**Kick-off: AC servo motor, 1 kW**

Our machine builders need a compact servo motor for horizontal feed and indexing axes on machine tools and packaging lines. The drive in the cabinet holds the axis, and no axis has to hold a load with the power off. We plan 10,000 motors a year.

**Output**
- 1 kW: 3.18 N m continuous at 3,000 rpm
- 9.54 N m peak, for 2 s at a time
- 6,000 rpm top speed
- Supply: three-phase drive at 380 V, 3.5 A continuous and 10.5 A peak
- Cogging no more than 2% of rated torque, peak to peak

**Position**
- 23 bits a turn over RS-485, from a 5 V supply
- Turns still counted with the drive off, from a 3.6 V battery in the cable

**Machine interface (fixed)**
- 80 mm square face, pilot 70 h7 x 3, four 6.5 mm holes on a 90 mm circle
- Shaft 19 h6, tip 35 mm ahead of the mounting face, 6 x 6 x 25 key, M5 thread in the end
- Separate power and encoder plugs, each locked by two M2 screws; earth makes first

**Room and mass**
- No more than 135 mm behind the mounting face, without plugs
- Motors stand side by side at 90 mm pitch, so nothing may reach more than 45 mm from the axis at the sides or below
- Up to 60 mm above the axis, without plugs
- No more than 3.0 kg

**Loads and duty**
- Belt pull of 340 N at the middle of the shaft end, with 98 N axially either way
- 20,000 h at 3,000 rpm under these loads
- A 50 N tug on either cable

**Environment**
- IP65 with plugs fitted, in coolant mist
- Air at 40 C, motor bolted to an aluminium plate of 300 x 300 x 12 mm
- Winding within class F, 155 C

Processes and suppliers are open.

The designer's answer:

## What the torque asks of 135 mm

Stations below are millimetres behind the mounting face.

An 80 mm frame leaves room for a rotor of about 52 mm. At a mean gap radius of 26.25 mm and a 48 mm stack, rated torque needs a shear stress of 3.18 / (2π x 0.02625² x 0.048) = 15 kPa, and peak torque 46 kPa. Permanent magnets can give that. The bearings, end turns, encoder and cover take the other 72 mm of a 120 mm motor.

The belt acts 17.5 mm ahead of the face. With bearing centres at 13.5 and 90.5, the front bearing carries 340 x 108 / 77 = 477 N and the rear one 137 N.

| Choice | Alternative | Why it loses |
|---|---|---|
| Surface magnets | Induction rotor | At an assumed 6 kPa the stack grows to 122 mm and the motor to about 194 mm |
| 12 slots, 10 poles | 12 slots, 8 poles | Winding factor falls from 0.93 to 0.87; cogging has 24 periods a turn instead of 60 |
| Stator opened flat for winding | Solid ring, wound through its slot mouths | A 2.4 mm nozzle lane costs at least two layers a coil, 12 of 50 turns; copper loss rises from 73 to 96 W or more |
| Extruded housing | Die-cast housing | 1 degree of draft over 89 mm takes 1.6 mm a side, from a wall of about 2 mm |
| Magnetic encoder | Optical disc | The disc needs a clean gap; the price of the magnet is resolution |
| Sockets on top and behind | Sockets on a side | The power socket's hood stands out 12.4 mm, and the side has 5 mm |

## Filling the slots

The stator is a chain of twelve teeth, joined by eleven hinges 0.45 mm wide. Opened flat, the teeth stand about 19.5 mm apart, which leaves about 4 mm between full coils for the nozzle. Each coil has 50 turns of 0.63 mm wire in seven nested layers. Four coils make a phase.

A phase has 26.8 m of wire, or 1.48 ohms. Rated copper loss is 3 x 3.5² x 1.48 = 54 W cold and about 73 W hot. Current density is 11 A/mm², so the winding needs a good path for heat. Filled epoxy joins it to the housing, and the stack is shrunk in.

The torque constant is estimated at 0.93 N m/A, so 3.5 A gives 3.26 N m before drag. The 25 W lost outside the copper take 0.08 N m of it, which leaves no margin, and 10.5 A gives 9.77 N m before drag and saturation. Before release a field calculation must confirm both torques, or the stack must grow. Line voltage is about 57 V per 1,000 rpm hot, or 342 V at 6,000 rpm.

## Magnets that stay on and don't cog

Ten magnets a row, 3.2 mm thick at the crown, sit between small ribs on the core. Two rows are offset by 3 degrees, half the 6-degree cogging period. This costs about 1% of torque.

At 6,000 rpm a 7.3 g magnet pulls outward with 0.0073 x 0.0241 x 628² = 69 N. The glass-fibre band is 0.26 mm thick over the crowns, and carries 10 x 69 / 2π = 110 N in 6.2 mm², or 18 MPa of the several hundred that such banding bears. The running gap is 0.5 mm.

## Keeping the stator tight in hot aluminium

The stack is 0.04 to 0.16 mm larger than its bore. Heating the housing to 150 C opens the bore by 0.23 mm for assembly. Running heat takes about 0.06 mm of the grip.

A mean fit keeps 0.04 mm. Over a 2 mm wall this presses with about 1.9 MPa and holds over 100 N m at a friction of 0.15. The loosest fits can ease fully when hot. A 2 mm spring pin then takes the peak torque, 9.54 / 0.038 = 251 N of about 1,400 N in single shear, together with the epoxy.

## One bearing locates, the other slides

A sealed 6204 in the front flange is held both ways by shoulders and retaining rings. A sealed 6202 slides in the rear shield against a wave washer of 80 N. If both were fixed, 70 K of heating would force about 0.065 mm of unequal growth into them.

At the nominal preload, the axial load on the 6204 reaches 98 + 80 = 178 N. The equivalent load is 0.56 x 477 + 1.99 x 178 = 621 N. With a rating of 12.7 kN, fatigue life is about 47,000 h at 3,000 rpm.

The C45 shaft sees about 13 MPa in bending at the front bearing; three times that, for the ring groove's notch, is still far under a fatigue strength of about 250 MPa. Spigots with 0.03 mm of play centre flange and shield in the housing, and so the rotor in the stator.

## Reading the angle in a sealed tail

A magnet in a brass holder turns 2.5 mm from the encoder board, which leaves room for the sensor chip and an air gap. A steel cup screens the board from stray fields. Unevenly spaced posts and screws let board and bracket go on one way only.

The sensor resolves 21 bits, and its reading is sent as a 23-bit word. A turn counter runs on the battery while the 5 V is off.

## Pieces and how they are made

At 10,000 a year, dies and moulds pay.

| Piece | Material | Process and what it asks |
|---|---|---|
| Front flange, rear shield | Aluminium A380 | Die-cast with draft and ribs; seats and spigot turned |
| Housing | Aluminium 6063-T6 | Extruded in one constant section, bored, milled, tapped, anodised except on the joint faces |
| Rear cover, power hood | PA6-GF30 V0 | Moulded, with 1 degree of draft; openings lie in the line of draw |
| Tooth insulators, encoder bracket | PBT-GF30 V0 | Moulded |
| Cover and hood gaskets | NBR | Steel-rule die |
| Label | PET | Steel-rule die |
| Stator laminations, 137 | M270-35A, 0.35 mm | Progressive die; pegs lock the sheets |
| Rotor laminations, 48 | DC01, 1 mm | Progressive die; their flux is nearly steady |
| Shaft | C45 | Turned, knurled, milled; bearing seats ground |
| Balance rings | Aluminium 5052-H32 | Stamped, bore reamed |
| Magnet holder | Brass C360 | Turned |
| Magnetic screen | DC01, 0.6 mm | Blanked, drawn, zinc plated |
| Connection and encoder boards | FR4 | Four-layer boards |

Bearings, seal, O-rings, rotor magnets, wire, slot liners, epoxy, sockets and screws are bought.

## Leads, earth and water

Three phase leads run round the free ring behind the stator, on radii of 27.5 and 30.6 mm, and up into the power socket. The earth lead passes a grommet in the shield and is screwed to its rear face. The earth pin is 1.5 mm longer than the phase pins. The encoder's ribbon has one fold, so the cover can wait 20 mm behind its seat while the ribbon is plugged in.

O-rings close both spigots, and a lip seal closes the shaft. Moulded feet stop the gaskets at 1.15 of 1.5 mm on the cover and 0.8 of 1 mm on the hood.

## Order of assembly, and service

1. Stack, open, insulate and wind the stator. Close it, shrink it into the housing and pin it.
2. Fit connection board, power socket and hood; solder and pot.
3. Press the cores on the shaft; bond, band and balance the rotor.
4. Join rotor and flange, then fit the shaft's retaining ring and the seal from the front.
5. Guide the rotor in. Fit shield, earth, encoder, screen and cover.

Four M3 screws free the cover, and three M2.5 screws the screen over the encoder. The seal comes out from the front. A burnt winding means a new stator and housing, because it is potted.

## Check against the brief

| Target | Verdict |
|---|---|
| 3.18 N m at 3,000 rpm, winding under 155 C | To be tested; about 98 W of loss and 107 C estimated |
| 9.54 N m for 2 s | To be tested; 656 W into 0.227 kg of copper adds about 15 K |
| 6,000 rpm on 380 V | To be tested; a cold rotor gives about 366 V, so load or low mains needs field weakening, which the buyer must confirm in the drive |
| Cogging 2% | To be tested; 0.9% estimated |
| 23 bits a turn | Missed in true resolution: 23-bit word, 21-bit sensor. Before release the buyer must accept true steps of 0.6 arcseconds, or an optical encoder must replace the magnetic one |
| Turns counted with the drive off | To be tested |
| Face, shaft and plug interfaces | Met: 80 mm face, pilot 70 h7 x 3, 6.5 mm holes on 90 mm, shaft 19 h6 x 35, key 6 x 6 x 25, M5, two M2 a plug. The 10 mm heads of M6 mounting screws clear the housing by only 0.1 mm, so washers don't fit; extrusion tolerance can use that up, so the flutes must be milled back at the heads |
| 135 mm long | Met, 120 mm |
| 45 mm at sides and below | Met, 40.15 mm over the label |
| 60 mm above the axis | Met, 52.4 mm |
| 3.0 kg | Met, 2.71 kg |
| 20,000 h under belt and axial load | To be tested; fatigue life suffices, with about 40,000 h at the highest preload of 98 N; the life of grease and shaft seal when hot is open and must be worked out, or high-temperature grease and an FKM lip chosen |
| 50 N cable tug | To be tested; screws and shoulders carry it, not solder |
| IP65 | To be tested |

Four more weak spots stay open. A rearward push of 98 N exceeds the 80 N preload, so the rotor then shifts by the front bearing's axial play; a stronger washer of about 130 N must replace this one, and still leaves the 6204 a fatigue life of about 24,000 h. The loosest stator fits rely on pin and epoxy when hot, whose fatigue under reversing torque must be worked out. The housing may reach about 96 C, which is warm for NBR gaskets and O-rings and calls for HNBR ones. It also burns skin at a touch, and that I don't accept: before release the top of the housing needs a hot-surface sign, as the next motor hides the label at the side, and the mounting instructions must call for a guard that keeps hands off but lets air through. The model still lacks this sign, the milled flutes, the stronger washer and the HNBR parts, and still has the magnetic encoder. The winding has no temperature sensor, so overload protection rests on the drive; the buyer must confirm its thermal trip, or a thermistor must be added.

design.py (build123d, millimetres) builds the pieces and their assembly, and ends with product, the parts list, where each made piece names the folder of its shop programs. Its other words: bodies: what moves as one, the first standing still; joins: how the copies of a body hold; joints: a tree, each at 0 in the pose drawn; flexible: thin and springy; cables: drawn only; order: each copy with the way it comes from, and how far; show: about six seconds of the product at work; stands: false if it is held, hung or bolted down; mounted: what a wall, door or bench holds; in_place: wound, tied or threaded where it sits; carries: the load of its use; yearly: how many are made in a year; spec: the ratings, loads, sizes and flows of such a product; drives: what moves each axis; tools: tool points with their payload; tolerances: datums, sizes and fits that matter, by piece. Part 1 of 2:

FILE: design.py
"""AC servo motor, 80 mm frame: 1 kW, 380 V, 3.18 N m at 3000 rpm, 23-bit magnetic encoder, 120 mm long (the version without a brake).

The motor's own frame: z runs along the shaft from the mounting face to the rear (a "station"), y points to the sockets.
"""
from math import cos, radians, sin, tan

from build123d import *


# ---- Outline
FRAME, LENGTH = 80, 120
HALF = FRAME / 2
FLAT, FLUTE_R, EDGE_R = 52, 7.5, 1  # the four flats of the body, the flutes between them, their edges
FLANGE_T, HOUSING_L, SHIELD_T = 8, 89, 4
SHIELD_AT = FLANGE_T + HOUSING_L
SHIELD_BACK = SHIELD_AT + SHIELD_T
COVER_GASKET_T, COVER_GAP, HOOD_GASKET_T, HOOD_GAP = 1.5, 1.15, 1, 0.8  # flat gaskets, free and squeezed
COVER_AT = SHIELD_BACK + COVER_GAP
TIE_X, TIE_Y = 35.5, 22  # one of the four M4 screws at each end of the housing; the cover's screws are their mirror image
M4_CLEAR, M3_CLEAR, M25_CLEAR = 4.5, 3.4, 2.9
CAST_STOCK = 0.6  # on the turned faces of the die castings

# ---- Front flange: the 80 mm servo face, pilot 70 h7 x 3, four holes on a 90 mm circle
CORNER_R, FLANGE_DRAFT = 7.5, 1.7
BOLT_CIRCLE, BOLT_HOLE = 90, 6.5
PILOT_D, PILOT_H = 69.98, 3
GROOVE_OD, GROOVE_ID, GROOVE_DEEP = 62, 43, 2.5
SLOT_W, SLOT_DEEP, SLOT_DRAFT = 7.4, 4.4, 3
SEAL_D, SEAL_W, SEAL_AT, SEAL_CASE_ID = 30, 4, 0.5, 23
SEAL_PRESS = 0.08  # the case is sold this much over its bore, ISO 6194
FRONT_WEB, FRONT_BOSS_D, FRONT_BOSS_END, FRONT_RIBS, RIB_W, RIB_ROOT_R = 3.5, 52.2, 24, 8, 2.4, 0.8
SPIGOT_L, SPIGOT_WALL, SPIGOT_PLAY = 5, 3.6, 0.03  # both spigots are push fits, as they centre the rotor in the stator
CORD, O_GROOVE_AT, O_GROOVE_W, O_GROOVE_DEEP = 1.5, 1.3, 2, 1.15  # O-rings on both spigots

# ---- Bearings: bore, outside, width
FRONT_BEARING, FRONT_BEARING_AT = (20, 47, 14), 6.5  # 6204-2RS C3, locates the rotor
REAR_BEARING, REAR_BEARING_AT = (15, 35, 11), 85  # 6202-2RS C3, floats
FRONT_SEAT_BORE = FRONT_BEARING[1] - 0.02  # N7
FRONT_BEARING_END = FRONT_BEARING_AT + FRONT_BEARING[2]
REAR_BEARING_END = REAR_BEARING_AT + REAR_BEARING[2]
BORE_RING_T, BORE_GROOVE_D, BORE_GROOVE_W = 1.75, 49.5, 1.85  # DIN 472, 47
SHAFT_RING_T, SHAFT_GROOVE_D, SHAFT_GROOVE_W = 1.2, 19, 1.3  # DIN 471, 20
WAVE_OD, WAVE_ID, WAVE_T, WAVE_ROOM, WAVE_SUNK = 34.8, 28, 0.4, 2, 0.2  # preload washer: 80 N, 18 N more or less at the limits of its room

# ---- Housing
FRONT_BORE, STATOR_BORE, REAR_BORE, EXTRUDED_BORE = 75, 76, 76.4, 74.2
TIE_THREAD_L, TIE_DRILL, TIE_DRILL_L = 11, 3.3, 13  # four blind M4 holes at each end
PIN_D, PIN_L, PIN_WALL, PIN_X, PIN_AT = 2, 4, 0.4, 5, 72.8  # spring pin under the hood; it clocks the stator, and holds it when heat eases the housing
OUTLET_W, OUTLET_L, OUTLET_R, OUTLET_AT = 10, 5.6, 2.6, 84.4  # opening for the power leads
LABEL_L, LABEL_W, LABEL_R, LABEL_T, LABEL_AT = 55, 30, 1, 0.15, 9

# ---- Stator: a chain of 12 teeth, hinged at the rim; it is opened flat for winding, closed, shrunk into the housing and potted
SLOTS, STATOR_ID, STATOR_SHRINK = 12, 53, 0.09
STACK_AT, STACK_L, STATOR_SHEET = 26, 48, 0.35
STACK_END, ROW_MID = STACK_AT + STACK_L, STACK_AT + STACK_L / 2
TOOTH_W, SHOE_ROOT, SHOE_TIP, YOKE_AT, SLOT_MOUTH, SLOT_R = 6.2, 27.5, 27.3, 33.65, 2.4, 0.5
STATOR_PEG_D, STATOR_PEG_R, PEG_PRESS = 2, 31, 0.02  # a half-sheared peg in each tooth locks each sheet to the next
DOWEL_D, DOWEL_R = 1.6, 36  # holes for the insulators
CUT_W, HINGE_W, HINGE_HOLE, SEAM_D, TONGUE_W, TONGUE_H = 0.02, 0.45, 0.8, 2.2, 1.4, 0.6  # the yoke is sheared behind each slot, up to a hinge; the last cut goes through
KEYWAY_W, KEYWAY_FLOOR = 2.2, 36.4  # for the pin
LINER_T, LINER_OVER, LINER_PLAY, LINER_LAP_AT = 0.25, 2.5, 0.03, 31.2  # a liner wraps each side of each coil, and stands out at both ends
COIL_IN, COIL_OUT = SHOE_ROOT + LINER_T, YOKE_AT - LINER_T
SADDLE_W, SADDLE_R, INSULATOR_H, INSULATOR_WALL = TOOTH_W + 2 * LINER_T, 0.5, 7.8, 1.2
SADDLE_H = LINER_OVER + SADDLE_R
INNER_WALL_R, INNER_WALL_W, OUTER_WALL_W, INSULATOR_FOOT_R = 26.85, 13.6, 17, 37.2
WIRE, LAYERS = 0.704, (8, 7, 8, 7, 8, 7, 5)  # 0.63 copper over grade 2 enamel, IEC 60317; 50 turns in nested layers
TERMINAL_R, TERMINAL_ANGLE, TERMINAL_W, TERMINAL_L, TERMINAL_GRIP = 35.2, 7.5, 0.8, 7.3, 2.8  # two square pins in each rear insulator take the coil's ends
TERMINAL_D = TERMINAL_W / cos(radians(45))
TERMINAL_POST_D, TERMINAL_POST_H, TERMINAL_BORE = 2.8, 5.5, 1.05  # only the pin's corners cut into the bore, so the post doesn't split
TERMINAL_AT = STACK_END + TERMINAL_POST_H - TERMINAL_GRIP
BOARD_PEG_D, BOARD_PEG_R, BOARD_PEG_L = 1.6, 34.7, 2.8  # the pegs enter the connection board before the pins
BOARD_T = 1.6
RING_OD, RING_ID, RING_AT = 74.4, 44, STACK_END + INSULATOR_H  # connection board
RING_CLOCK_R, RING_CLOCK_ANGLE, RING_CLOCK_D = 30.2, 232.5, 2.5  # a pin of the gripper turns it to the housing's opening by this hole
TERMINAL_HOLE, BOARD_PEG_HOLE, LEAD_HOLE = 1.4, 1.9, 1.2
LEAD_PADS = {"U": 227.5, "V": 312.5, "W": 192.5}  # degrees round the connection board
POTTING_AT, POTTING_END, POTTING_ID, POTTING_REAR_ID = 15, 85, 53.4, 43

# ---- Shaft: 19 h6 with a DIN 6885 key and an M5 end hole
SHAFT_D, SHAFT_OUT, KEY_ANGLE = 18.995, 35, 40
KEY_W, KEY_L, KEY_FLOOR = 6, 25, 6
KEY_SEAT_W = KEY_W - 0.03  # P9
END_THREAD, END_THREAD_L, END_DRILL, END_DRILL_L, END_CONE = 5, 15, 4.2, 18, 7
SEAT_OVER, RELIEF_W, RELIEF_DEEP = 0.006, 1.3, 0.2  # bearing seats k5, with grinding reliefs
COLLAR_D, CORE_BORE, CORE_PRESS, NECK_D, TAIL_D, TAIL_END = 27, 22, 0.08, 20, 12, 101
PEG_HOLE, PEG_HOLE_L = 5, 8

# ---- Rotor: 10 poles in two rows, offset by half a cogging period
POLES, SKEW, CORE_D, ROTOR_SHEET = 10, 3, 45, 1
ROW_L = STACK_L / 2
MAGNET_T, MAGNET_EDGE, MAGNET_SPAN, BOND = 3.2, 2.6, 32.4, 0.04
CORE_RIB_W, CORE_RIB_H, BAND_D = 1.2, 0.8, 52
ROTOR_PEG_D, ROTOR_PEG_R, ROTOR_PEGS = 3, 17, 5
BALANCE_D, BALANCE_T, BALANCE_HOLE = 44, 3, 4
CORE_SEAT_AT, CORE_SEAT_END = STACK_AT - BALANCE_T, STACK_END + BALANCE_T

# ---- Rear shield
SHIELD_DRAFT, SHIELD_WEB, REAR_BOSS_D, REAR_BOSS_L, SHIELD_HOLE = 2.4, 3.5, 40.6, 12.5, 14
RECESS_D, RECESS_DEEP = 30, 1.2  # centres the encoder bracket
SHIELD_RIBS, SHIELD_BOSS_D, SHIELD_BOSS_H = 6, 6, 2.5
EARTH_R, EARTH_ANGLE, EARTH_BOSS_D, EARTH_BOSS_H = 30.6, -54, 9, 4  # the earth screw, in the rear face
PASSAGE_W, PASSAGE_L, PASSAGE_DRAFT = 4.6, 10, 4  # the earth lead passes the shield here, lug first

# ---- Encoder
HOLDER_D, HOLDER_H, HOLDER_PEG_L, SENSE_D, SENSE_T = 11, 5.5, 6.5, 8, 2.5  # magnet and its holder
BRACKET_OD, BRACKET_ID, BRACKET_T, BRACKET_SCREW_R = 40, 26, 2, 22
POST_R, POST_D, POST_H, POST_PILOT, GUIDE_D = 17, 5, 8, 1.75, 1.9
SCREW_POSTS, GUIDE_POSTS, BRACKET_EARS = (45, 225), (135, 335), (0, 165)  # uneven, so that board and bracket go on one way only
ENCODER_D, ENCODER_HOLE, GUIDE_HOLE, HEADER_AT = 48, 2.4, 2.1, 20.3
ENCODER_AT = SHIELD_BACK + POST_H
SCREEN_ID, SCREEN_T, SCREEN_H, SCREEN_BEND, SCREEN_OD, SCREEN_SCREW_R = 50.4, 0.6, 14.5, 2.4, 68.6, 31
SCREEN_SCREWS = (30, 150, 270)
WINDOW_W, WINDOW_H, WINDOW_AT = 13, 7.6, 7.1  # in the screen: the plug goes in from outside, and its tail stands in the window
SCREEN_NOTCH, SCREEN_NOTCH_R = (-68, 15), 26.4  # the rim is cut away between these angles, for the earth lead and its screw

# ---- Rear cover
COVER_L, COVER_WALL, DRAFT = LENGTH - COVER_AT, 2, 1
NOTCH_R, NOTCH_L, POCKET_L = 3.8, 6, 9  # notches over the shield's screws, pockets for its own
COVER_WASHER = (3.2, 7, 0.5)  # captive on the cover's screws, ISO 7089
HUMP_W, HUMP_TOP_W, HUMP_H, HUMP_SIDE, HUMP_SLOPE = 24, 14, 8.2, 6, 9.2
SIGNAL_W, SIGNAL_H, SIGNAL_Y, SIGNAL_L, SIGNAL_PINS, SIGNAL_ROWS = 19, 8, 40.5, 7, 7, 2.2  # encoder socket
SIGNAL_RIM, SIGNAL_SKIRT, SIGNAL_FLANGE_T, SIGNAL_JACK_X = 1, 6, 1.5, 7.4  # its flange, which reaches down to two screws, and the nuts for the plug's screws
SIGNAL_SCREW_X, SIGNAL_SCREW_Y, SIGNAL_BOSS_D, SIGNAL_BOSS_L, SUNK_HEAD = 7.6, 32.6, 5, 9.4, 3.8
JACK_THREAD, JACK_D, JACK_L = 2, 3, 5  # blind brass nuts in both sockets; each plug is screwed down on its gasket by two M2
GASKET_ID, GASKET_FLUTE, GASKET_FLUTE_R = 70.4, 27.45, 6.8
SIGNAL_D, SIGNAL_BEND, FOLD_FRONT, FOLD_BACK = 0.8, 2.5, 110, 113.4  # the encoder's ribbon, and the stations between which it is folded

# ---- Power hood
HOOD_AT, HOOD_L, HOOD_W, HOOD_TOP_W, HOOD_H, HOOD_SKIRT = 70, 19, 30, 12.5, 11.6, 1.5
HOOD_SCREW_X, HOOD_POCKET_R, HOOD_FLOOR = 10.5, 3.3, 1.9
HOOD_MID = HOOD_AT + HOOD_L / 2
HOOD_WALL, HOOD_FOOT_R = 1.5, 2.4
HOOD_SCREWS = [(side * HOOD_SCREW_X, 0) for side in (-1, 1)]
SEALING_ID, SEALING_OD, SEALING_T = 2.7, 6, 0.5  # under the heads, as their holes go through the housing's wall
POWER_W, POWER_L, POWER_NECK_W, POWER_NECK_L, POWER_PLAY = 11.2, 15.4, 9.4, 15.2, 0.1  # power socket: it opens upward, flush with the hood's top
POWER_SHOULDER = HOOD_H - HOOD_WALL
POWER_WELL, POWER_PITCH, POWER_JACK_Y = (3.4, 2.9, 7), (4.2, 3.7), 5.6
POWER_PIN_D, PHASE_PIN_L, EARTH_PIN_L, PIN_ROOT = 1.2, 6.5, 8, 2  # earth makes first and breaks last
LEAD_D, LEAD_PITCH, LEAD_AT, LEAD_BEND = 1.4, 1.9, 85.9, 4.3  # power leads, 0.5 mm2, where they enter the socket
INNER_LANE, OUTER_LANE, LANE_AT = 27.5, 30.6, 89.4  # radii and station on which the leads run behind the stator

# ---- Fits: least and most over the nominal size
SHAFT_FIT, PILOT_FIT = (-0.013, 0), (-0.03, 0)  # 19 h6 and 70 h7, ISO 286
FRONT_SEAT_FIT, REAR_SEAT_FIT = (0.002, 0.011), (0.001, 0.009)  # 20 k5 and 15 k5
FRONT_POCKET_FIT, REAR_POCKET_FIT = (-0.033, -0.008), (0, 0.025)  # 47 N7 and 35 H7
BORE_FIT, SPIGOT_FIT = (-0.015, 0.015), (-0.012, 0.012)  # the housing's three bores, JS7, and the spigots in them
STATOR_FIT = (0.055, 0.145)
KEY_FLANK = 0.015  # either way, on each flank of the key's seat
IN_LINE, PILOT_IN_LINE = 0.02, 0.03  # zones for the axes of seats that are cut in one chucking, and for the pilot's


def polar(r, angle):
    return r * cos(radians(angle)), r * sin(radians(angle))


def turn(point, angle):
    x, y = point[:2]
    return (x * cos(radians(angle)) - y * sin(radians(angle)), x * sin(radians(angle)) + y * cos(radians(angle)), *point[2:])


def lean(length, angle):
    """How far a face of that length leans at that draft."""
    return length * tan(radians(angle))


QUARTERS = (0, 90, 180, 270)
TIES = [turn((TIE_X, TIE_Y), a) for a in QUARTERS]
COVER_TIES = [turn((TIE_X, -TIE_Y), a) for a in QUARTERS]
BOLTS = [polar(BOLT_CIRCLE / 2, 45 + a) for a in QUARTERS]
BRACKET_SCREWS = [polar(BRACKET_SCREW_R, a) for a in BRACKET_EARS]
SCREEN_HOLES = [polar(SCREEN_SCREW_R, a) for a in SCREEN_SCREWS]
EARTH = polar(EARTH_R, EARTH_ANGLE)
TEETH = [360 / SLOTS * k for k in range(SLOTS)]
HALF_SLOT = 180 / SLOTS
TERMINALS = [polar(TERMINAL_R, side * TERMINAL_ANGLE) for side in (-1, 1)]
SIGNAL_SCREWS = [(side * SIGNAL_SCREW_X, SIGNAL_SCREW_Y) for side in (-1, 1)]
UP = (Align.CENTER, Align.CENTER, Align.MIN)


def outline(points, plane=Plane.XY):
    """A closed outline through (u, v); (u, v, r) is a rounded corner."""
    with BuildSketch(plane) as sketch:
        Polygon(*[p[:2] for p in points], align=None)
        for u, v, r in (p for p in points if len(p) == 3):
            fillet(sketch.vertices().sort_by_distance((u, v, 0))[0], r)
    return sketch.sketch


def section(points):
    """Half of a round piece's section, through (radius, z)."""
    return outline(points, Plane.XZ)


def body_corners(inset=0):
    """The body's outline: four flats and four flutes."""
    half, flat = HALF - inset, FLAT / 2 - inset
    edge = (EDGE_R,) if not inset else ()
    return [turn(p, a) for a in QUARTERS for p in ((half, flat, *edge), (flat, flat, FLUTE_R + inset), (flat, half, *edge))]


def corner_cut(places, r, z=0):
    """The corner of a flat round each screw, open to both outer faces."""
    size = 20
    with BuildSketch(Plane.XY.offset(z)) as sketch:
        with Locations([tuple(v + (size / 2 - r) * (1 if v > 0 else -1) for v in p) for p in places]):
            RectangleRounded(size, size, r)
    return sketch.sketch


def spigot(bore):
    """A spigot with its O-ring groove, from its foot to its tip, as (radius, height)."""
    r, root = (bore - SPIGOT_PLAY) / 2, bore / 2 - O_GROOVE_DEEP
    groove_end = O_GROOVE_AT + O_GROOVE_W
    return [(r, 0), (r, O_GROOVE_AT), (root, O_GROOVE_AT), (root, groove_end), (r, groove_end), (r, SPIGOT_L - 0.5), (r - 0.5, SPIGOT_L)]


# ================================================================ Front flange
FLANGE_SEAL_BORE = [(SEAL_D / 2 + 0.8, -PILOT_H), (SEAL_D / 2, 0.8 - PILOT_H), (SEAL_D / 2, SEAL_AT + SEAL_W), (SEAL_D / 2 - 0.7, SEAL_AT + SEAL_W)]
FLANGE_SEAT = [  # the shoulder touches the bearing's outer ring only
    (SEAL_D / 2 - 0.7, FRONT_BEARING_AT - 0.5), (FRONT_BEARING[1] / 2 - 3, FRONT_BEARING_AT - 0.5), (FRONT_BEARING[1] / 2 - 2.5, FRONT_BEARING_AT),
    (FRONT_SEAT_BORE / 2, FRONT_BEARING_AT), (FRONT_SEAT_BORE / 2, FRONT_BOSS_END - 0.5), (FRONT_SEAT_BORE / 2 + 0.5, FRONT_BOSS_END)]
FLANGE_PILOT = [(PILOT_D / 2, 0), (PILOT_D / 2, 0.4 - PILOT_H), (PILOT_D / 2 - 0.4, -PILOT_H)]


def flange_plate(z):
    with BuildSketch(Plane.XY.offset(z)) as sketch:
        RectangleRounded(FRAME, FRAME, CORNER_R)
    return sketch.sketch


def flange_slots():
    """The open slots that sink the four screws."""
    with BuildSketch(Plane.XY.offset(SLOT_DEEP)) as sketch:
        with PolarLocations(0, 4):
            with Locations((TIE_X + 4, TIE_Y)):
                SlotCenterToCenter(8, SLOT_W)
    return sketch.sketch


def flange_casting():
    """The flange as it leaves the die, which parts at the mounting face."""
    s = CAST_STOCK
    front, floor, tip, end = -PILOT_H - s, GROOVE_DEEP - PILOT_H, FLANGE_T + SPIGOT_L + s, FRONT_BOSS_END + s
    boss, inner, seat = FRONT_BOSS_D / 2, FRONT_BORE / 2 - SPIGOT_WALL, FRONT_BEARING[1] / 2
    groove = [(GROOVE_ID / 2, front), (GROOVE_ID / 2 + 0.3, floor, 0.8), (GROOVE_OD / 2 - 0.3, floor, 0.8), (GROOVE_OD / 2, front)]
    hollow = [(inner, tip), (inner - lean(tip - FRONT_WEB, 3), FRONT_WEB, 1.2), (boss + lean(end - FRONT_WEB, 1.4), FRONT_WEB, 1.2), (boss, end)]
    bore = [(seat - 0.3, end), (seat - 0.9, FRONT_BEARING_AT + s, 0.8), (SEAL_D / 2 - 1.1, FRONT_BEARING_AT + s), (SEAL_D / 2 - 0.4, front)]
    rim = [(PILOT_D / 2 + 0.4, front), (PILOT_D / 2 + 0.6, -s, 0.6), (HALF - 0.9, -s), (HALF - 0.9, FLANGE_T + s), (FRONT_BORE / 2 + 0.7, FLANGE_T + s, 0.6), (FRONT_BORE / 2 + 0.4, tip)]
    with BuildPart() as part:
        extrude(flange_plate(-s), amount=FLANGE_T + 2 * s, taper=FLANGE_DRAFT)
        Cylinder(PILOT_D / 2, FRAME, mode=Mode.SUBTRACT)
        revolve(section(groove + rim + hollow + bore), Axis.Z)
        with BuildSketch(Plane.XY.offset(FRONT_WEB - 1)):  # ribs from the bearing boss to the spigot
            with PolarLocations((boss + inner) / 2, FRONT_RIBS, 180 / FRONT_RIBS):
                Rectangle(inner - boss + 2, RIB_W + 0.6)
        extrude(amount=tip - FRONT_WEB - 1, taper=2.5)
        fillet(part.edges(Select.NEW), RIB_ROOT_R)
        extrude(flange_slots(), amount=-SLOT_DEEP - s, taper=-SLOT_DRAFT, mode=Mode.SUBTRACT)
        with Locations([(x, y, -s) for x, y in BOLTS]):  # cored, then drilled
            Cone(BOLT_HOLE / 2 - 0.2, BOLT_HOLE / 2 - 0.7, FLANGE_T + 2 * s, align=UP, mode=Mode.SUBTRACT)
    return part.part


def make_front_flange():
    spigot_side = [(r, FLANGE_T + h) for r, h in spigot(FRONT_BORE)[::-1]]
    clear = FRONT_BORE / 2 - SPIGOT_WALL - 1
    turned = FLANGE_SEAL_BORE + FLANGE_SEAT + [(clear, FRONT_BOSS_END), (clear, FLANGE_T + SPIGOT_L)] + spigot_side + [(FRAME, FLANGE_T), (FRAME, 0)] + FLANGE_PILOT
    with BuildPart() as part:
        add(flange_casting())
        revolve(section(turned), Axis.Z, mode=Mode.INTERSECT)
        with Locations((0, 0, FRONT_BEARING_END)):
            Cylinder(BORE_GROOVE_D / 2, BORE_GROOVE_W, align=UP, mode=Mode.SUBTRACT)
        with Locations(BOLTS):
            Hole(BOLT_HOLE / 2)
        with Locations(TIES):
            Hole(M4_CLEAR / 2)
    return part.part


# ================================================================ Housing
HOUSING_FRONT_BORE = [(FRONT_BORE / 2 + 0.4, 0), (FRONT_BORE / 2, 0.8), (FRONT_BORE / 2, STACK_AT - FLANGE_T)]
HOUSING_REAR_BORE = [  # the stator stops on the shoulder
    (STATOR_BORE / 2, STACK_AT - FLANGE_T), (STATOR_BORE / 2, STACK_END - FLANGE_T), (REAR_BORE / 2, STACK_END - FLANGE_T + 1),
    (REAR_BORE / 2, HOUSING_L - 0.8), (REAR_BORE / 2 + 0.4, HOUSING_L)]


def make_housing():
    with BuildPart() as part:
        extrude(outline(body_corners()), amount=HOUSING_L, dir=(0, 0, 1))
        revolve(section([(0, 0), *HOUSING_FRONT_BORE, *HOUSING_REAR_BORE, (0, HOUSING_L)]), Axis.Z, mode=Mode.SUBTRACT)
        for d, depth in ((TIE_DRILL, TIE_DRILL_L), (4, TIE_THREAD_L)):
            with Locations([(x, y, z) for x, y in TIES for z in (0, HOUSING_L - depth)]):
                Cylinder(d / 2, depth, align=UP, mode=Mode.SUBTRACT)
        with BuildSketch(Plane.XZ.offset(-HALF)):
            with Locations((0, OUTLET_AT - FLANGE_T)):
                RectangleRounded(OUTLET_W, OUTLET_L, OUTLET_R)
            with Locations([(side * HOOD_SCREW_X, HOOD_MID - FLANGE_T) for side in (-1, 1)]):
                Circle(2.5 / 2)
            with Locations((PIN_X, PIN_AT - FLANGE_T)):
                Circle(PIN_D / 2)
        extrude(amount=6, mode=Mode.SUBTRACT)
    return part.part


def make_label():
    with BuildPart() as part:
        with BuildSketch():
            RectangleRounded(LABEL_L, LABEL_W, LABEL_R)
        extrude(amount=LABEL_T)
    return part.part


# ================================================================ Rear shield
POCKET_FLOOR = REAR_BEARING_END + WAVE_ROOM - SHIELD_AT
SHIELD_SEAT = [(REAR_BEARING[1] / 2 + 0.5, -REAR_BOSS_L), (REAR_BEARING[1] / 2 + 0.005, 0.5 - REAR_BOSS_L), (REAR_BEARING[1] / 2 + 0.005, POCKET_FLOOR), (SHIELD_HOLE / 2, POCKET_FLOOR)]  # H7
SHIELD_RECESS = [(SHIELD_HOLE / 2, SHIELD_T - RECESS_DEEP), (RECESS_D / 2, SHIELD_T - RECESS_DEEP), (RECESS_D / 2, SHIELD_T - 0.3), (RECESS_D / 2 + 0.3, SHIELD_T)]


def earth_passage(z):
    with BuildSketch(Plane.XY.offset(z)) as sketch:
        with Locations((EARTH_R, 0)):
            SlotOverall(PASSAGE_L, PASSAGE_W, rotation=90)
    return sketch.sketch


def shield_casting():
    """The shield as it leaves the die, which parts at its rear face."""
    s = CAST_STOCK
    back, floor, tip, end = SHIELD_T + s, SHIELD_T - SHIELD_WEB, -SPIGOT_L - s, -REAR_BOSS_L - s
    boss, inner, seat = REAR_BOSS_D / 2, REAR_BORE / 2 - SPIGOT_WALL, REAR_BEARING[1] / 2
    rim = [(HALF - 0.4, back), (HALF - 0.4, -s), (REAR_BORE / 2 + 0.7, -s, 0.6), (REAR_BORE / 2 + 0.4, tip)]
    hollow = [(inner, tip), (inner - lean(floor - tip, 4), floor, 1), (boss + lean(floor - end, 2), floor, 1), (boss, end)]
    bore = [(seat - 0.3, end), (seat - 0.9, POCKET_FLOOR - s, 0.8), (SHIELD_HOLE / 2 - 0.4, POCKET_FLOOR - s), (SHIELD_HOLE / 2 - 0.8, back)]
    with BuildPart() as part:
        extrude(outline(body_corners(), Plane.XY.offset(back)), amount=-SHIELD_T - 2 * s, taper=SHIELD_DRAFT)
        Cylinder(REAR_BORE / 2 - 1, FRAME, mode=Mode.SUBTRACT)
        revolve(section(rim + hollow + bore), Axis.Z)
        with BuildSketch(Plane.XY.offset(floor + 1)):
            with PolarLocations((boss + inner) / 2, SHIELD_RIBS, 180 / SHIELD_RIBS):
                Rectangle(inner - boss + 2, RIB_W + 0.4)
        extrude(amount=-SHIELD_BOSS_H - 0.5, taper=4)
        fillet(part.edges(Select.NEW), RIB_ROOT_R)
        with BuildSketch(Plane.XY.offset(floor + 1)):
            with Locations(BRACKET_SCREWS + SCREEN_HOLES):
                Circle(SHIELD_BOSS_D / 2 + 0.3)
        extrude(amount=-SHIELD_BOSS_H - 1, taper=4)
        with BuildSketch(Plane.XY.offset(floor + 1)):
            with Locations(EARTH):
                Circle(EARTH_BOSS_D / 2 + 0.3)
        extrude(amount=-EARTH_BOSS_H - 1, taper=3)
        extrude(earth_passage(back), amount=floor - back - 1, taper=-PASSAGE_DRAFT, mode=Mode.SUBTRACT)
    return part.part


def make_rear_shield():
    clear = REAR_BORE / 2 - SPIGOT_WALL - 1
    turned = SHIELD_SEAT + SHIELD_RECESS + [(FRAME, SHIELD_T), (FRAME, 0)] + [(r, -h) for r, h in spigot(REAR_BORE)] + [(clear, -SPIGOT_L), (clear, -REAR_BOSS_L)]
    with BuildPart() as part:
        add(shield_casting())
        revolve(section(turned), Axis.Z, mode=Mode.INTERSECT)
        for places, d in ((TIES, M4_CLEAR), (COVER_TIES, 3), (BRACKET_SCREWS + SCREEN_HOLES, 2.5), ([EARTH], 4)):
            with Locations(places):
                Hole(d / 2)
    return part.part


# ================================================================ Rear cover
def cover_body():
    with BuildPart() as part:
        extrude(outline(body_corners()), amount=COVER_L)
        draft(part.faces().sort_by(Axis.Z)[1:-1], Plane.XY, DRAFT)
        fillet(part.faces().sort_by(Axis.Z)[-1].edges(), 0.6)
    return part.part


def cover_hump(sloped=True):
    """The hump over the encoder socket; without its sloping front it is the room that it takes in the mould."""
    w, top, root = HUMP_W / 2, HUMP_TOP_W / 2, HALF - 3
    half = [(w, root), (w, HALF + HUMP_SIDE, 1), (top, HALF + HUMP_H, 3)]
    with BuildPart() as part:
        extrude(outline(half + [(-p[0], *p[1:]) for p in half[::-1]]), amount=COVER_L, taper=DRAFT)
        if sloped:
            split(bisect_by=hump_slope(0), keep=Keep.TOP)
    return part.part


def hump_slope(depth):
    """The hump's front face, or a plane that far inside it."""
    return Plane(origin=(0, HALF, 0), z_dir=(0, -HUMP_SLOPE, HUMP_H)).offset(depth)


def signal_flange(play=0, z=0):
    """The outline of the encoder socket's flange."""
    with BuildSketch(Plane.XY.offset(z)) as sketch:
        with Locations((0, SIGNAL_Y - SIGNAL_SKIRT / 2)):
            RectangleRounded(SIGNAL_W + 2 * (SIGNAL_RIM + play), SIGNAL_H + SIGNAL_SKIRT + 2 * (SIGNAL_RIM + play), 2.5 + play)
    return sketch.sketch


def cover_room():
    """The inside of the cover, which passes round the eight screws."""
    with BuildPart() as part:
        with BuildSketch():
            add(outline(body_corners(COVER_WALL)))
            add(corner_cut(TIES + COVER_TIES, NOTCH_R + COVER_WALL - 0.2), mode=Mode.SUBTRACT)
            fillet(vertices().filter_by(lambda v: max(abs(v.X), abs(v.Y)) > HALF - COVER_WALL - 0.01), 1.5)
        extrude(amount=COVER_L - COVER_WALL, taper=DRAFT)
        extrude(signal_flange(COVER_WALL, COVER_L), amount=-COVER_WALL - SIGNAL_FLANGE_T, taper=DRAFT, mode=Mode.SUBTRACT)  # the wall steps in under the socket's flange
        with Locations([(*p, COVER_L - SIGNAL_BOSS_L) for p in SIGNAL_SCREWS]):
            Cone(SIGNAL_BOSS_D / 2, SIGNAL_BOSS_D / 2 + lean(SIGNAL_BOSS_L, DRAFT), SIGNAL_BOSS_L, align=UP, mode=Mode.SUBTRACT)
    return part.part


def cover_notches():
    """Room for the heads of the shield's screws, and the cored holes behind them."""
    with BuildPart() as part:
        extrude(corner_cut(TIES, NOTCH_R + lean(NOTCH_L, DRAFT)), amount=NOTCH_L, taper=DRAFT)
        with Locations([(*turn((TIE_X - 0.6, TIE_Y - 0.6), a), NOTCH_L) for a in QUARTERS]):
            Cone(2.6, 2.4, COVER_L - COVER_WALL - NOTCH_L, align=UP)
    return part.part


def cover_openings():
    """All that opens to the rear: screw pockets, their holes, and the window of the encoder socket."""
    floor = COVER_L - POCKET_L
    with BuildPart() as window:
        with BuildSketch(Plane.XY.offset(COVER_L)):
            with Locations((0, SIGNAL_Y)):
                RectangleRounded(SIGNAL_W + 0.4, SIGNAL_H + 0.4, 1.6)
        extrude(amount=-COVER_L, taper=DRAFT / 2)
        split(bisect_by=hump_slope(COVER_WALL), keep=Keep.TOP)
        extrude(signal_flange(0.15, COVER_L), amount=-SIGNAL_FLANGE_T)
        with Locations([(*p, COVER_L - SIGNAL_BOSS_L + 1.2) for p in SIGNAL_SCREWS]):  # blind, so that no water passes the screws
            Cone(POST_PILOT / 2 - 0.07, POST_PILOT / 2, SIGNAL_BOSS_L - SIGNAL_FLANGE_T - 1.2, align=UP)
    with BuildPart() as part:
        extrude(corner_cut(COVER_TIES, NOTCH_R - 0.2, floor), amount=POCKET_L, taper=-DRAFT)
        with Locations([(x, y, -COVER_GAP) for x, y in COVER_TIES]):
            Cone(M3_CLEAR / 2, M3_CLEAR / 2 + 0.1, floor + COVER_GAP, align=UP)
        add(window.part)
    return part.part


def make_rear_cover():
    with BuildPart() as part:
        add(cover_body())
        add(cover_hump())
        with BuildSketch():  # feet under the screws set the gasket's squeeze
            add(outline(body_corners()))
            add(corner_cut(COVER_TIES, NOTCH_R - 0.2), mode=Mode.INTERSECT)
        extrude(amount=-COVER_GAP)
        add(cover_room(), mode=Mode.SUBTRACT)
        add(cover_notches(), mode=Mode.SUBTRACT)
        add(cover_openings(), mode=Mode.SUBTRACT)
    return part.part


def cover_gasket_corners():
    """It follows the flats and the flutes under the whole of the cover's wall, and lies between the eight screws."""
    x, y, flat = TIE_X - NOTCH_R, TIE_Y - NOTCH_R, FLAT / 2
    half = [(HALF, y, 0.5), (x, y, NOTCH_R), (x, flat + 0.2, 0.5)]
    return [turn(p, a) for a in QUARTERS for p in half + [(GASKET_FLUTE, GASKET_FLUTE, GASKET_FLUTE_R)] + [(p[1], p[0], p[2]) for p in half[::-1]]]


def make_cover_gasket():
    with BuildPart() as part:
        extrude(outline(cover_gasket_corners()), amount=COVER_GASKET_T, dir=(0, 0, 1))
        Hole(GASKET_ID / 2)
    return part.part


# ================================================================ Power hood: z up from its gasket, y to the rear
def hood_block(wall=0):
    """The hood's outside, or with a wall the room in it."""
    w, top, h = HOOD_W / 2 - wall * 1.5, HOOD_TOP_W / 2 - wall / 2, HOOD_H - wall
    skirt = HOOD_SKIRT - wall / 2
    half = [(w, 0), (w - lean(skirt, DRAFT), skirt, 1), (top, h, 1.5)]
    with BuildPart() as part:
        extrude(outline(half + [(-p[0], *p[1:]) for p in half[::-1]], Plane.XZ), amount=HOOD_L, both=True)
        with BuildSketch():
            Rectangle(2 * HOOD_W, HOOD_L - 2 * wall)
        extrude(amount=HOOD_H, taper=DRAFT, mode=Mode.INTERSECT)
        if not wall:
            ends = part.faces().sort_by(Axis.Y)
            fillet([e for face in (ends[0], ends[-1]) for e in face.edges() if e.center().Z > 0.1], 0.6)
    return part.part


def hood_slots(r, z=0):
    """A slot from each screw out through the side."""
    with BuildSketch(Plane.XY.offset(z)) as sketch:
        with Locations([(side * (HOOD_SCREW_X + 5), 0) for side in (-1, 1)]):
            SlotCenterToCenter(10, 2 * r)
    return sketch.sketch


def hood_room():
    """The inside of the hood, with a square seat under the roof for the socket's shoulders."""
    with BuildPart() as part:
        add(hood_block(HOOD_WALL))
        extrude(hood_slots(HOOD_POCKET_R + 1.3), amount=HOOD_H, taper=-DRAFT, mode=Mode.SUBTRACT)
        with BuildSketch():
            Rectangle(POWER_W + 2 * (POWER_PLAY + lean(POWER_SHOULDER, DRAFT)), HOOD_L - 2 * HOOD_WALL)
        extrude(amount=POWER_SHOULDER, taper=DRAFT)
        with BuildSketch(Plane.XY.offset(POWER_SHOULDER)):  # the window for its neck
            RectangleRounded(POWER_NECK_W + 2 * POWER_PLAY, POWER_NECK_L + 2 * POWER_PLAY, 1.5 + POWER_PLAY)
        extrude(amount=HOOD_WALL)
    return part.part


def make_power_hood():
    with BuildPart() as part:
        add(hood_block())
        with BuildSketch():  # feet under the screws set the gasket's squeeze
            with Locations(HOOD_SCREWS):
                Circle(HOOD_FOOT_R)
        extrude(amount=-HOOD_GAP)
        add(hood_room(), mode=Mode.SUBTRACT)
        extrude(hood_slots(HOOD_POCKET_R - 0.1, HOOD_FLOOR), amount=HOOD_H, taper=-DRAFT, mode=Mode.SUBTRACT)
        with Locations(HOOD_SCREWS):
            Hole(M25_CLEAR / 2)
    return part.part


HOOD_GASKET_R = 0.6
HOOD_GASKET_HOLES = [(place, 2 * HOOD_FOOT_R + 0.2) for place in HOOD_SCREWS] + [((-PIN_X, PIN_AT - HOOD_MID), PIN_D + 0.4)]


def make_hood_gasket():
    """It runs round the outside of both screws and the pin."""
    with BuildPart() as part:
        with BuildSketch():
            RectangleRounded(HOOD_W, HOOD_L, HOOD_GASKET_R)
            for place, d in HOOD_GASKET_HOLES:
                with Locations(place):
                    Circle(d / 2, mode=Mode.SUBTRACT)
            with Locations((0, OUTLET_AT - HOOD_MID)):
                RectangleRounded(OUTLET_W, OUTLET_L, OUTLET_R, mode=Mode.SUBTRACT)
        extrude(amount=HOOD_GASKET_T)
    return part.part


# ================================================================ Stator: a tooth points along x, a slot lies between two teeth
def slot_corners():
    """One side of a slot that lies along x, from the shoe's tip to the middle of the yoke."""
    shoe, root = (turn((x, TOOTH_W / 2), -HALF_SLOT) for x in (SHOE_ROOT, YOKE_AT))
    return [(SHOE_TIP, -SLOT_MOUTH / 2), shoe, root, (YOKE_AT / cos(radians(HALF_SLOT)), 0)]


def slot_outline():
    tip, shoe, root, middle = slot_corners()
    side = [(STATOR_ID / 2 - 1, tip[1]), (*tip, 0.3), (*shoe, SLOT_R), (*root, SLOT_R)]
    return side + [(*middle, SLOT_R)] + [(p[0], -p[1], *p[2:]) for p in side[::-1]]


def keyway_outline():
    left, right, outside = PIN_X - KEYWAY_W / 2, PIN_X + KEYWAY_W / 2, STATOR_BORE / 2 + 0.6
    return [(left, KEYWAY_FLOOR, 0.3), (right, KEYWAY_FLOOR, 0.3), (right, outside, 0.3), (left, outside, 0.3)]


STATOR_OD = STATOR_BORE + STATOR_SHRINK
HINGE_R = (STATOR_OD - HINGE_HOLE) / 2 - HINGE_W
*HINGES, SEAM = [a + HALF_SLOT for a in TEETH]


def yoke_cut(angle):
    """The sheared line behind a slot: to the hole of a hinge, or at the seam over a tongue to the notch in the rim."""
    notch = (STATOR_OD - SEAM_D) / 2
    tongue = (slot_corners()[-1][0] + notch) / 2
    line = [(tongue - TONGUE_W / 2, 0), (tongue, TONGUE_H), (tongue + TONGUE_W / 2, 0), (notch + 0.05, 0)] if angle == SEAM else [(HINGE_R - HINGE_HOLE / 4, 0)]
    return [turn(p, angle) for p in [(YOKE_AT, 0), *line]]


def make_stator_lamination():
    """Twelve T-shaped teeth on eleven hinges. Opened flat they stand about 19.5 apart, with about 4 between two full coils for the winder's nozzle."""
    peg = STATOR_SHEET / 2
    with BuildPart() as part:
        with BuildSketch():
            Circle(STATOR_OD / 2)
            Circle(STATOR_ID / 2, mode=Mode.SUBTRACT)
            with PolarLocations(0, SLOTS, HALF_SLOT):
                add(outline(slot_outline()), mode=Mode.SUBTRACT)
            with Locations([polar(HINGE_R, a) for a in HINGES]):
                Circle(HINGE_HOLE / 2, mode=Mode.SUBTRACT)
            with Locations(polar(STATOR_OD / 2, SEAM)):
                Circle(SEAM_D / 2, mode=Mode.SUBTRACT)
            for a in (*HINGES, SEAM):
                line, (dx, dy) = yoke_cut(a), polar(CUT_W / 2, a + 90)
                add(outline([(x - dx, y - dy) for x, y in line] + [(x + dx, y + dy) for x, y in line[::-1]]), mode=Mode.SUBTRACT)
            with PolarLocations(DOWEL_R, SLOTS):
                Circle(DOWEL_D / 2, mode=Mode.SUBTRACT)
            add(outline(keyway_outline()), mode=Mode.SUBTRACT)
        extrude(amount=STATOR_SHEET)
        with PolarLocations(STATOR_PEG_R, SLOTS):
            Cylinder(STATOR_PEG_D / 2, STATOR_SHEET + peg, align=UP)
            Cylinder((STATOR_PEG_D - PEG_PRESS) / 2, peg, align=UP, mode=Mode.SUBTRACT)
    return part.part


def beside_middle(x, gap):
    """The point over x on a line that runs that far from the middle of the slot beside the tooth."""
    return x, lean(x, HALF_SLOT) - gap / cos(radians(HALF_SLOT))


def liner_corners(depth):
    """The liner's outer face, or a line that deep inside it: the long flap, the shoe, the flank, the yoke, and the short flap under the long one."""
    under, flank = LINER_T + 2 * LINER_PLAY, TOOTH_W / 2 + depth
    inner, outer = SHOE_ROOT + depth, YOKE_AT - depth
    bends = [beside_middle(inner, LINER_PLAY + depth), (inner, flank), (outer, flank), beside_middle(outer, under + depth)]
    return [beside_middle(COIL_OUT, LINER_PLAY + depth), *[(*p, SLOT_R - depth) for p in bends], beside_middle(LINER_LAP_AT, under + depth)]


def make_slot_liner():
    """About the middle of the stack. Its flaps are folded over the wound coil, and part it from the iron and from the next phase."""
    with BuildPart() as part:
        extrude(outline(liner_corners(0) + liner_corners(LINER_T)[::-1]), amount=STACK_L / 2 + LINER_OVER, both=True)
    return part.part


def liner_steps():
    """The room between an insulator's walls for the ends of two liners."""
    with BuildPart() as part:
        with Locations([((SHOE_ROOT + YOKE_AT) / 2, side * (TOOTH_W + OUTER_WALL_W) / 2) for side in (-1, 1)]):
            Box(YOKE_AT - SHOE_ROOT, OUTER_WALL_W, LINER_OVER + 0.1, align=UP)
    return part.part


def insulator_walls():
    """The two walls that hold the coil."""
    with BuildSketch() as sketch:
        with Locations((COIL_IN, 0)):
            Rectangle(3, INNER_WALL_W, align=(Align.MAX, Align.CENTER))
        Circle(INNER_WALL_R, mode=Mode.SUBTRACT)
        with Locations((COIL_OUT, 0)):
            Rectangle(INSULATOR_WALL, OUTER_WALL_W, align=(Align.MIN, Align.CENTER))
        with Locations((BOARD_PEG_R, 0)):
            Circle(BOARD_PEG_D / 2 + 0.4)
    return sketch.sketch


def make_tooth_insulator():
    """One moulding serves both ends; only the rear ones get pins."""
    with BuildPart() as part:
        with BuildSketch(Plane.YZ.offset(COIL_IN - 0.3)) as saddle:
            Rectangle(TOOTH_W, SADDLE_H, align=(Align.CENTER, Align.MIN))
            fillet(saddle.vertices().group_by(Axis.Y)[-1], SADDLE_R)
        extrude(amount=COIL_OUT - COIL_IN + 0.6)
        extrude(insulator_walls(), amount=INSULATOR_H, taper=DRAFT / 2)
        with Locations([(*p, TERMINAL_POST_H) for p in TERMINALS]):  # gaps that lead the wire to the pins
            Box(TERMINAL_POST_D + 1, TERMINAL_POST_D + 0.2, INSULATOR_H, align=UP, mode=Mode.SUBTRACT)
        with Locations(TERMINALS):
            Cone(TERMINAL_POST_D / 2, TERMINAL_POST_D / 2 - lean(TERMINAL_POST_H, DRAFT), TERMINAL_POST_H, align=UP)
        with BuildSketch():  # the foot on the yoke
            with Locations((COIL_OUT + 0.5, 0)):
                Rectangle(5, OUTER_WALL_W - 2, align=(Align.MIN, Align.CENTER))
            Circle(INSULATOR_FOOT_R, mode=Mode.INTERSECT)
        extrude(amount=INSULATOR_WALL)
        add(liner_steps(), mode=Mode.SUBTRACT)
        with Locations((DOWEL_R, 0)):
            Cylinder(DOWEL_D / 2 + 0.03, 2, align=(Align.CENTER, Align.CENTER, Align.MAX))
        with Locations((BOARD_PEG_R, 0, INSULATOR_H)):
            Cylinder(BOARD_PEG_D / 2, BOARD_PEG_L, align=UP)
        chamfer(part.edges().sort_by(Axis.Z)[0], 0.3)
        chamfer(part.edges().sort_by(Axis.Z)[-1], 0.4)
        with Locations([(*p, TERMINAL_POST_H) for p in TERMINALS]):
            Hole(TERMINAL_BORE / 2, TERMINAL_GRIP)
        with Locations((STATOR_PEG_R, 0)):  # takes the last sheet's peg
            Cylinder(STATOR_PEG_D / 2 + 0.1, 0.35, align=UP, mode=Mode.SUBTRACT)
    return part.part


def coil_height(layers):
    return WIRE * (1 + (layers - 1) * sin(radians(60)))


def make_coil():
    """The 50 turns as one body, about the middle of the stack, with both ends wrapped round the pins."""
    r, flank = WIRE / 2, SADDLE_W / 2
    top, full, below = (flank + coil_height(len(LAYERS) - k) for k in range(3))
    step = COIL_OUT - LAYERS[-1] * WIRE
    side = [(COIL_IN, flank, r), (COIL_OUT, flank, r), (COIL_OUT, top, r), (step + r / 2, top, r), (step - r / 2, full), (COIL_IN + 1.5 * r, full, r), (COIL_IN, below - r / 2, r)]
    with BuildPart() as part:
        with BuildSketch(Plane.YZ.offset(COIL_IN), mode=Mode.PRIVATE) as path:
            RectangleRounded(SADDLE_W, STACK_L + 2 * SADDLE_H, SADDLE_R)
        sweep(outline(side), path=path.sketch.wire())
        with BuildSketch(Plane.XY.offset(STACK_L / 2 + TERMINAL_POST_H)):
            with Locations(TERMINALS):
                Rectangle(TERMINAL_R - COIL_OUT, WIRE, align=(Align.MAX, Align.CENTER))
                Circle(TERMINAL_D / 2 + WIRE)
                Circle(TERMINAL_D / 2 + 0.02, mode=Mode.SUBTRACT)
        extrude(amount=2 * WIRE)
    return part.part


RING_TERMINALS = [turn(p, a) for a in TEETH for p in TERMINALS]
RING_PEGS = [polar(BOARD_PEG_R, a) for a in TEETH]
RING_CLOCK = polar(RING_CLOCK_R, RING_CLOCK_ANGLE)
RING_LEADS = [polar(TERMINAL_R, a) for a in LEAD_PADS.values()]


def make_connection_board():
    with BuildPart() as part:
        with BuildSketch():
            Circle(RING_OD / 2)
            Circle(RING_ID / 2, mode=Mode.SUBTRACT)
            for places, d in ((RING_TERMINALS, TERMINAL_HOLE), (RING_PEGS, BOARD_PEG_HOLE), (RING_LEADS, LEAD_HOLE), ([RING_CLOCK], RING_CLOCK_D)):
                with Locations(places):
                    Circle(d / 2, mode=Mode.SUBTRACT)
        extrude(amount=BOARD_T)
    return part.part


def make_potting():
    """Epoxy, cast under vacuum on a mandrel. It fills the slots and covers end turns, pins and board; the resin between the wires is left out."""
    bore, rear, board = POTTING_ID / 2, POTTING_REAR_ID / 2, RING_AT - 1
    tip, shoe = (Vector(p) for p in slot_corners()[:2])
    behind = turn(tuple(shoe + (tip - shoe) / 3)[:2], HALF_SLOT)
    mouth = [(bore, tip.Y), (tip.X, tip.Y), turn(behind, -HALF_SLOT), turn((SHOE_ROOT, behind[1]), -HALF_SLOT)]
    with BuildPart() as part:
        revolve(section([(bore, POTTING_AT), (FRONT_BORE / 2, POTTING_AT), (FRONT_BORE / 2, STACK_AT), (bore, STACK_AT)]), Axis.Z)
        revolve(section([(bore, STACK_END), (STATOR_BORE / 2, STACK_END), (REAR_BORE / 2, STACK_END + 1), (REAR_BORE / 2, POTTING_END), (rear, POTTING_END), (rear, board), (bore, board - 1)]), Axis.Z)
        with BuildSketch(Plane.XY.offset(STACK_AT - INSULATOR_H)):  # the room of the wound teeth
            RegularPolygon(YOKE_AT, SLOTS, major_radius=False, rotation=HALF_SLOT)
            RegularPolygon(SHOE_ROOT, SLOTS, major_radius=False, rotation=HALF_SLOT, mode=Mode.SUBTRACT)
            with PolarLocations(0, SLOTS):
                add(insulator_walls())
            with Locations(RING_TERMINALS):
                Circle(TERMINAL_POST_D / 2)
        extrude(amount=STACK_L + 2 * INSULATOR_H, mode=Mode.SUBTRACT)
        foot = [(COIL_OUT, STACK_AT - INSULATOR_WALL), (INSULATOR_FOOT_R, STACK_AT - INSULATOR_WALL), (INSULATOR_FOOT_R, STACK_END + INSULATOR_WALL), (COIL_OUT, STACK_END + INSULATOR_WALL)]
        revolve(section(foot), Axis.Z, mode=Mode.SUBTRACT)
        revolve(section([(RING_ID / 2, RING_AT), (RING_OD / 2, RING_AT), (RING_OD / 2, RING_AT + BOARD_T), (RING_ID / 2, RING_AT + BOARD_T)]), Axis.Z, mode=Mode.SUBTRACT)
        with Locations([(*p, ROW_MID) for p in RING_PEGS]):
            Cylinder(BOARD_PEG_D / 2, STACK_L + 2 * (INSULATOR_H + BOARD_PEG_L), mode=Mode.SUBTRACT)
        for places, d, end in ((RING_TERMINALS, TERMINAL_D, TERMINAL_AT + TERMINAL_L), (RING_LEADS, LEAD_D + 0.2, POTTING_END)):
            with Locations([(*p, RING_AT) for p in places]):
                Cylinder(d / 2, end - RING_AT, align=UP, mode=Mode.SUBTRACT)
        with BuildSketch(Plane.XY.offset(STACK_AT)):  # the slots' mouths, up to the liners
            with PolarLocations(0, SLOTS, HALF_SLOT):
                add(outline(mouth + [(SHOE_ROOT / cos(radians(HALF_SLOT)), 0)] + [(x, -y) for x, y in mouth[::-1]]))
        extrude(amount=STACK_L)
    return part.part


# ================================================================ Rotor
FRONT_SEAT_D, REAR_SEAT_D, CORE_SEAT_D = FRONT_BEARING[0] + SEAT_OVER, REAR_BEARING[0] + SEAT_OVER, CORE_BORE + CORE_PRESS

SHAFT_GROOVES = [  # diameter, station, width
    (SHAFT_GROOVE_D, FRONT_BEARING_AT - SHAFT_GROOVE_W, SHAFT_GROOVE_W),
    (FRONT_BEARING[0] - 2 * RELIEF_DEEP, FRONT_BEARING_END - RELIEF_W, RELIEF_W),
    (CORE_BORE - 2 * RELIEF_DEEP, CORE_SEAT_AT, RELIEF_W),
    (REAR_BEARING[0] - 2 * RELIEF_DEEP, REAR_BEARING_AT, RELIEF_W)]


def shaft_front(stock=0):
    """From the tip to the collar, with the grinding stock a side."""
    tip, seat = SHAFT_D / 2 + stock, FRONT_SEAT_D / 2 + stock
    return [(SHAFT_D / 2 - 0.5, -SHAFT_OUT), (tip, 0.5 + stock - SHAFT_OUT), (tip, -1), (seat, 0), (seat, FRONT_BEARING_END),
            (COLLAR_D / 2 - 0.3, FRONT_BEARING_END), (COLLAR_D / 2, FRONT_BEARING_END + 0.3), (COLLAR_D / 2, CORE_SEAT_AT)]


def shaft_rear(stock=0):
    """From the collar to the tail; the core's seat is knurled."""
    core, seat = CORE_SEAT_D / 2, REAR_SEAT_D / 2 + stock
    return [(core, CORE_SEAT_AT), (core, CORE_SEAT_END), (NECK_D / 2, CORE_SEAT_END + 2), (NECK_D / 2, REAR_BEARING_AT), (seat, REAR_BEARING_AT),
            (seat, REAR_BEARING_END - stock), (REAR_SEAT_D / 2 - 0.5, REAR_BEARING_END + 0.5), (TAIL_D / 2, REAR_BEARING_END + 0.5), (TAIL_D / 2, TAIL_END - 0.3), (TAIL_D / 2 - 0.3, TAIL_END)]


def key_outline(y, width):
    """The key and its seat, open at the shaft's tip, on a plane that far from the axis."""
    with BuildSketch(Plane.XZ.offset(-y)) as sketch:
        Rectangle(width, KEY_L - width / 2, align=(Align.CENTER, Align.MIN))
        with Locations((0, KEY_L - width / 2)):
            Circle(width / 2)
    return sketch.sketch


def make_shaft():
    tip = -SHAFT_OUT
    peg_hole = [(PEG_HOLE / 2 + 0.5, TAIL_END), (PEG_HOLE / 2, TAIL_END - 0.5 / tan(radians(30))), (PEG_HOLE / 2, TAIL_END - PEG_HOLE_L), (0, TAIL_END - PEG_HOLE_L - lean(PEG_HOLE / 2, 31))]
    end_hole = [(0, tip + END_DRILL_L + lean(END_DRILL / 2, 31)), (END_DRILL / 2, tip + END_DRILL_L), (END_DRILL / 2, tip + END_THREAD_L), (END_THREAD / 2, tip + END_THREAD_L),
                (END_THREAD / 2, tip + lean((END_CONE - END_THREAD) / 2, 60)), (END_CONE / 2, tip)]
    with BuildPart() as part:
        revolve(section(shaft_front() + shaft_rear() + peg_hole + end_hole), Axis.Z)
        for d, at, width in SHAFT_GROOVES:
            revolve(section([(d / 2, at), (d / 2 + 1, at), (d / 2 + 1, at + width), (d / 2, at + width)]), Axis.Z, mode=Mode.SUBTRACT)
        extrude(Pos(0, 0, tip) * key_outline(KEY_FLOOR, KEY_SEAT_W), amount=-KEY_W, mode=Mode.SUBTRACT)
    return part.part


def core_rib():
    """A rib between two magnets, along x."""
    foot, top = CORE_D / 2 - 1, CORE_D / 2 + CORE_RIB_H
    return [(foot, -CORE_RIB_W / 2), (top, -CORE_RIB_W / 2, 0.4), (top, CORE_RIB_W / 2, 0.4), (foot, CORE_RIB_W / 2)]


def make_rotor_lamination():
    peg = ROTOR_SHEET / 2
    with BuildPart() as part:
        with BuildSketch():
            Circle(CORE_D / 2)
            Circle(CORE_BORE / 2, mode=Mode.SUBTRACT)
            with PolarLocations(0, POLES, 180 / POLES):
                add(outline(core_rib()))
        extrude(amount=ROTOR_SHEET)
        with PolarLocations(ROTOR_PEG_R, ROTOR_PEGS):
            Cylinder(ROTOR_PEG_D / 2, ROTOR_SHEET + peg, align=UP)
            Cylinder((ROTOR_PEG_D - PEG_PRESS) / 2, peg, align=UP, mode=Mode.SUBTRACT)
    return part.part


def magnet_outline():
    """A crowned magnet, along x: the crown softens its field toward the edges."""
    r, a = CORE_D / 2 + BOND, MAGNET_SPAN / 2
    with BuildSketch() as sketch:
        with BuildLine():
            ThreePointArc(polar(r, a), (r, 0), polar(r, -a))
            Line(polar(r, -a), polar(r + MAGNET_EDGE, -a))
            ThreePointArc(polar(r + MAGNET_EDGE, -a), (r + MAGNET_T, 0), polar(r + MAGNET_EDGE, a))
            Line(polar(r + MAGNET_EDGE, a), polar(r, a))
        make_face()
    return sketch.sketch


def make_rotor_magnet():
    with BuildPart() as part:
        extrude(magnet_outline(), amount=ROW_L, dir=(0, 0, 1))
    return part.part


def make_magnet_band():
    """Glass roving, whose resin fills the valleys between the crowns."""
    with BuildPart() as part:
        with BuildSketch():
            Circle(BAND_D / 2)
            Circle(BAND_D / 2 - 1.2, mode=Mode.SUBTRACT)
            with PolarLocations(0, POLES):
                add(magnet_outline(), mode=Mode.SUBTRACT)
        extrude(amount=ROW_L)
    return part.part


def make_balance_ring():
    """Its holes take the last sheet's pegs and the balancing putty."""
    with BuildPart() as part:
        Cylinder(BALANCE_D / 2, BALANCE_T, align=UP)
        with Locations((0, 0, BALANCE_T)):
            Hole(CORE_BORE / 2)
            with PolarLocations(ROTOR_PEG_R, POLES):
                Hole(BALANCE_HOLE / 2)
    return part.part


# ================================================================ Encoder
HOLDER_OUTSIDE = [(PEG_HOLE / 2 - 0.42, -HOLDER_PEG_L), (PEG_HOLE / 2 - 0.02, 0.4 - HOLDER_PEG_L), (PEG_HOLE / 2 - 0.02, 0), (HOLDER_D / 2 - 0.3, 0), (HOLDER_D / 2, 0.3), (HOLDER_D / 2, HOLDER_H - 0.3), (HOLDER_D / 2 - 0.3, HOLDER_H)]
HOLDER_POCKET = [(SENSE_D / 2 + 0.35, HOLDER_H), (SENSE_D / 2 + 0.05, HOLDER_H - 0.3), (SENSE_D / 2 + 0.05, HOLDER_H - SENSE_T), (0, HOLDER_H - SENSE_T)]


def make_magnet_holder():
    with BuildPart() as part:
        revolve(section([(0, -HOLDER_PEG_L)] + HOLDER_OUTSIDE + HOLDER_POCKET), Axis.Z)
    return part.part


def make_encoder_bracket():
    pilot = RECESS_D / 2 - 0.08
    with BuildPart() as part:
        with BuildSketch():
            Circle(BRACKET_OD / 2)
            for a in BRACKET_EARS:
                with Locations(polar(BRACKET_SCREW_R / 2, a)):
                    SlotCenterToCenter(BRACKET_SCREW_R, 5.6, rotation=a)
        extrude(amount=BRACKET_T, taper=DRAFT)
        revolve(section([(0, 0), (pilot, 0), (pilot, 0.5 - RECESS_DEEP), (pilot - 0.3, 0.2 - RECESS_DEEP), (0, 0.2 - RECESS_DEEP)]), Axis.Z)
        with Locations([polar(POST_R, a) for a in SCREW_POSTS]):
            Cone(POST_D / 2 + 0.15, POST_D / 2, POST_H, align=UP)
        with Locations([polar(POST_R, a) for a in GUIDE_POSTS]):
            Cone(GUIDE_D / 2 + 0.85, GUIDE_D / 2 + 0.7, POST_H, align=UP)
            Cylinder(GUIDE_D / 2, POST_H + BOARD_T + 0.6, align=UP)
        chamfer(part.edges().group_by(Axis.Z)[-1], 0.4)
        with Locations([(*polar(POST_R, a), 1) for a in SCREW_POSTS]):
            Cone(POST_PILOT / 2 - 0.07, POST_PILOT / 2, POST_H - 1, align=UP, mode=Mode.SUBTRACT)
        with Locations(BRACKET_SCREWS):
            Hole(M25_CLEAR / 2)
        Hole(BRACKET_ID / 2)
    return part.part
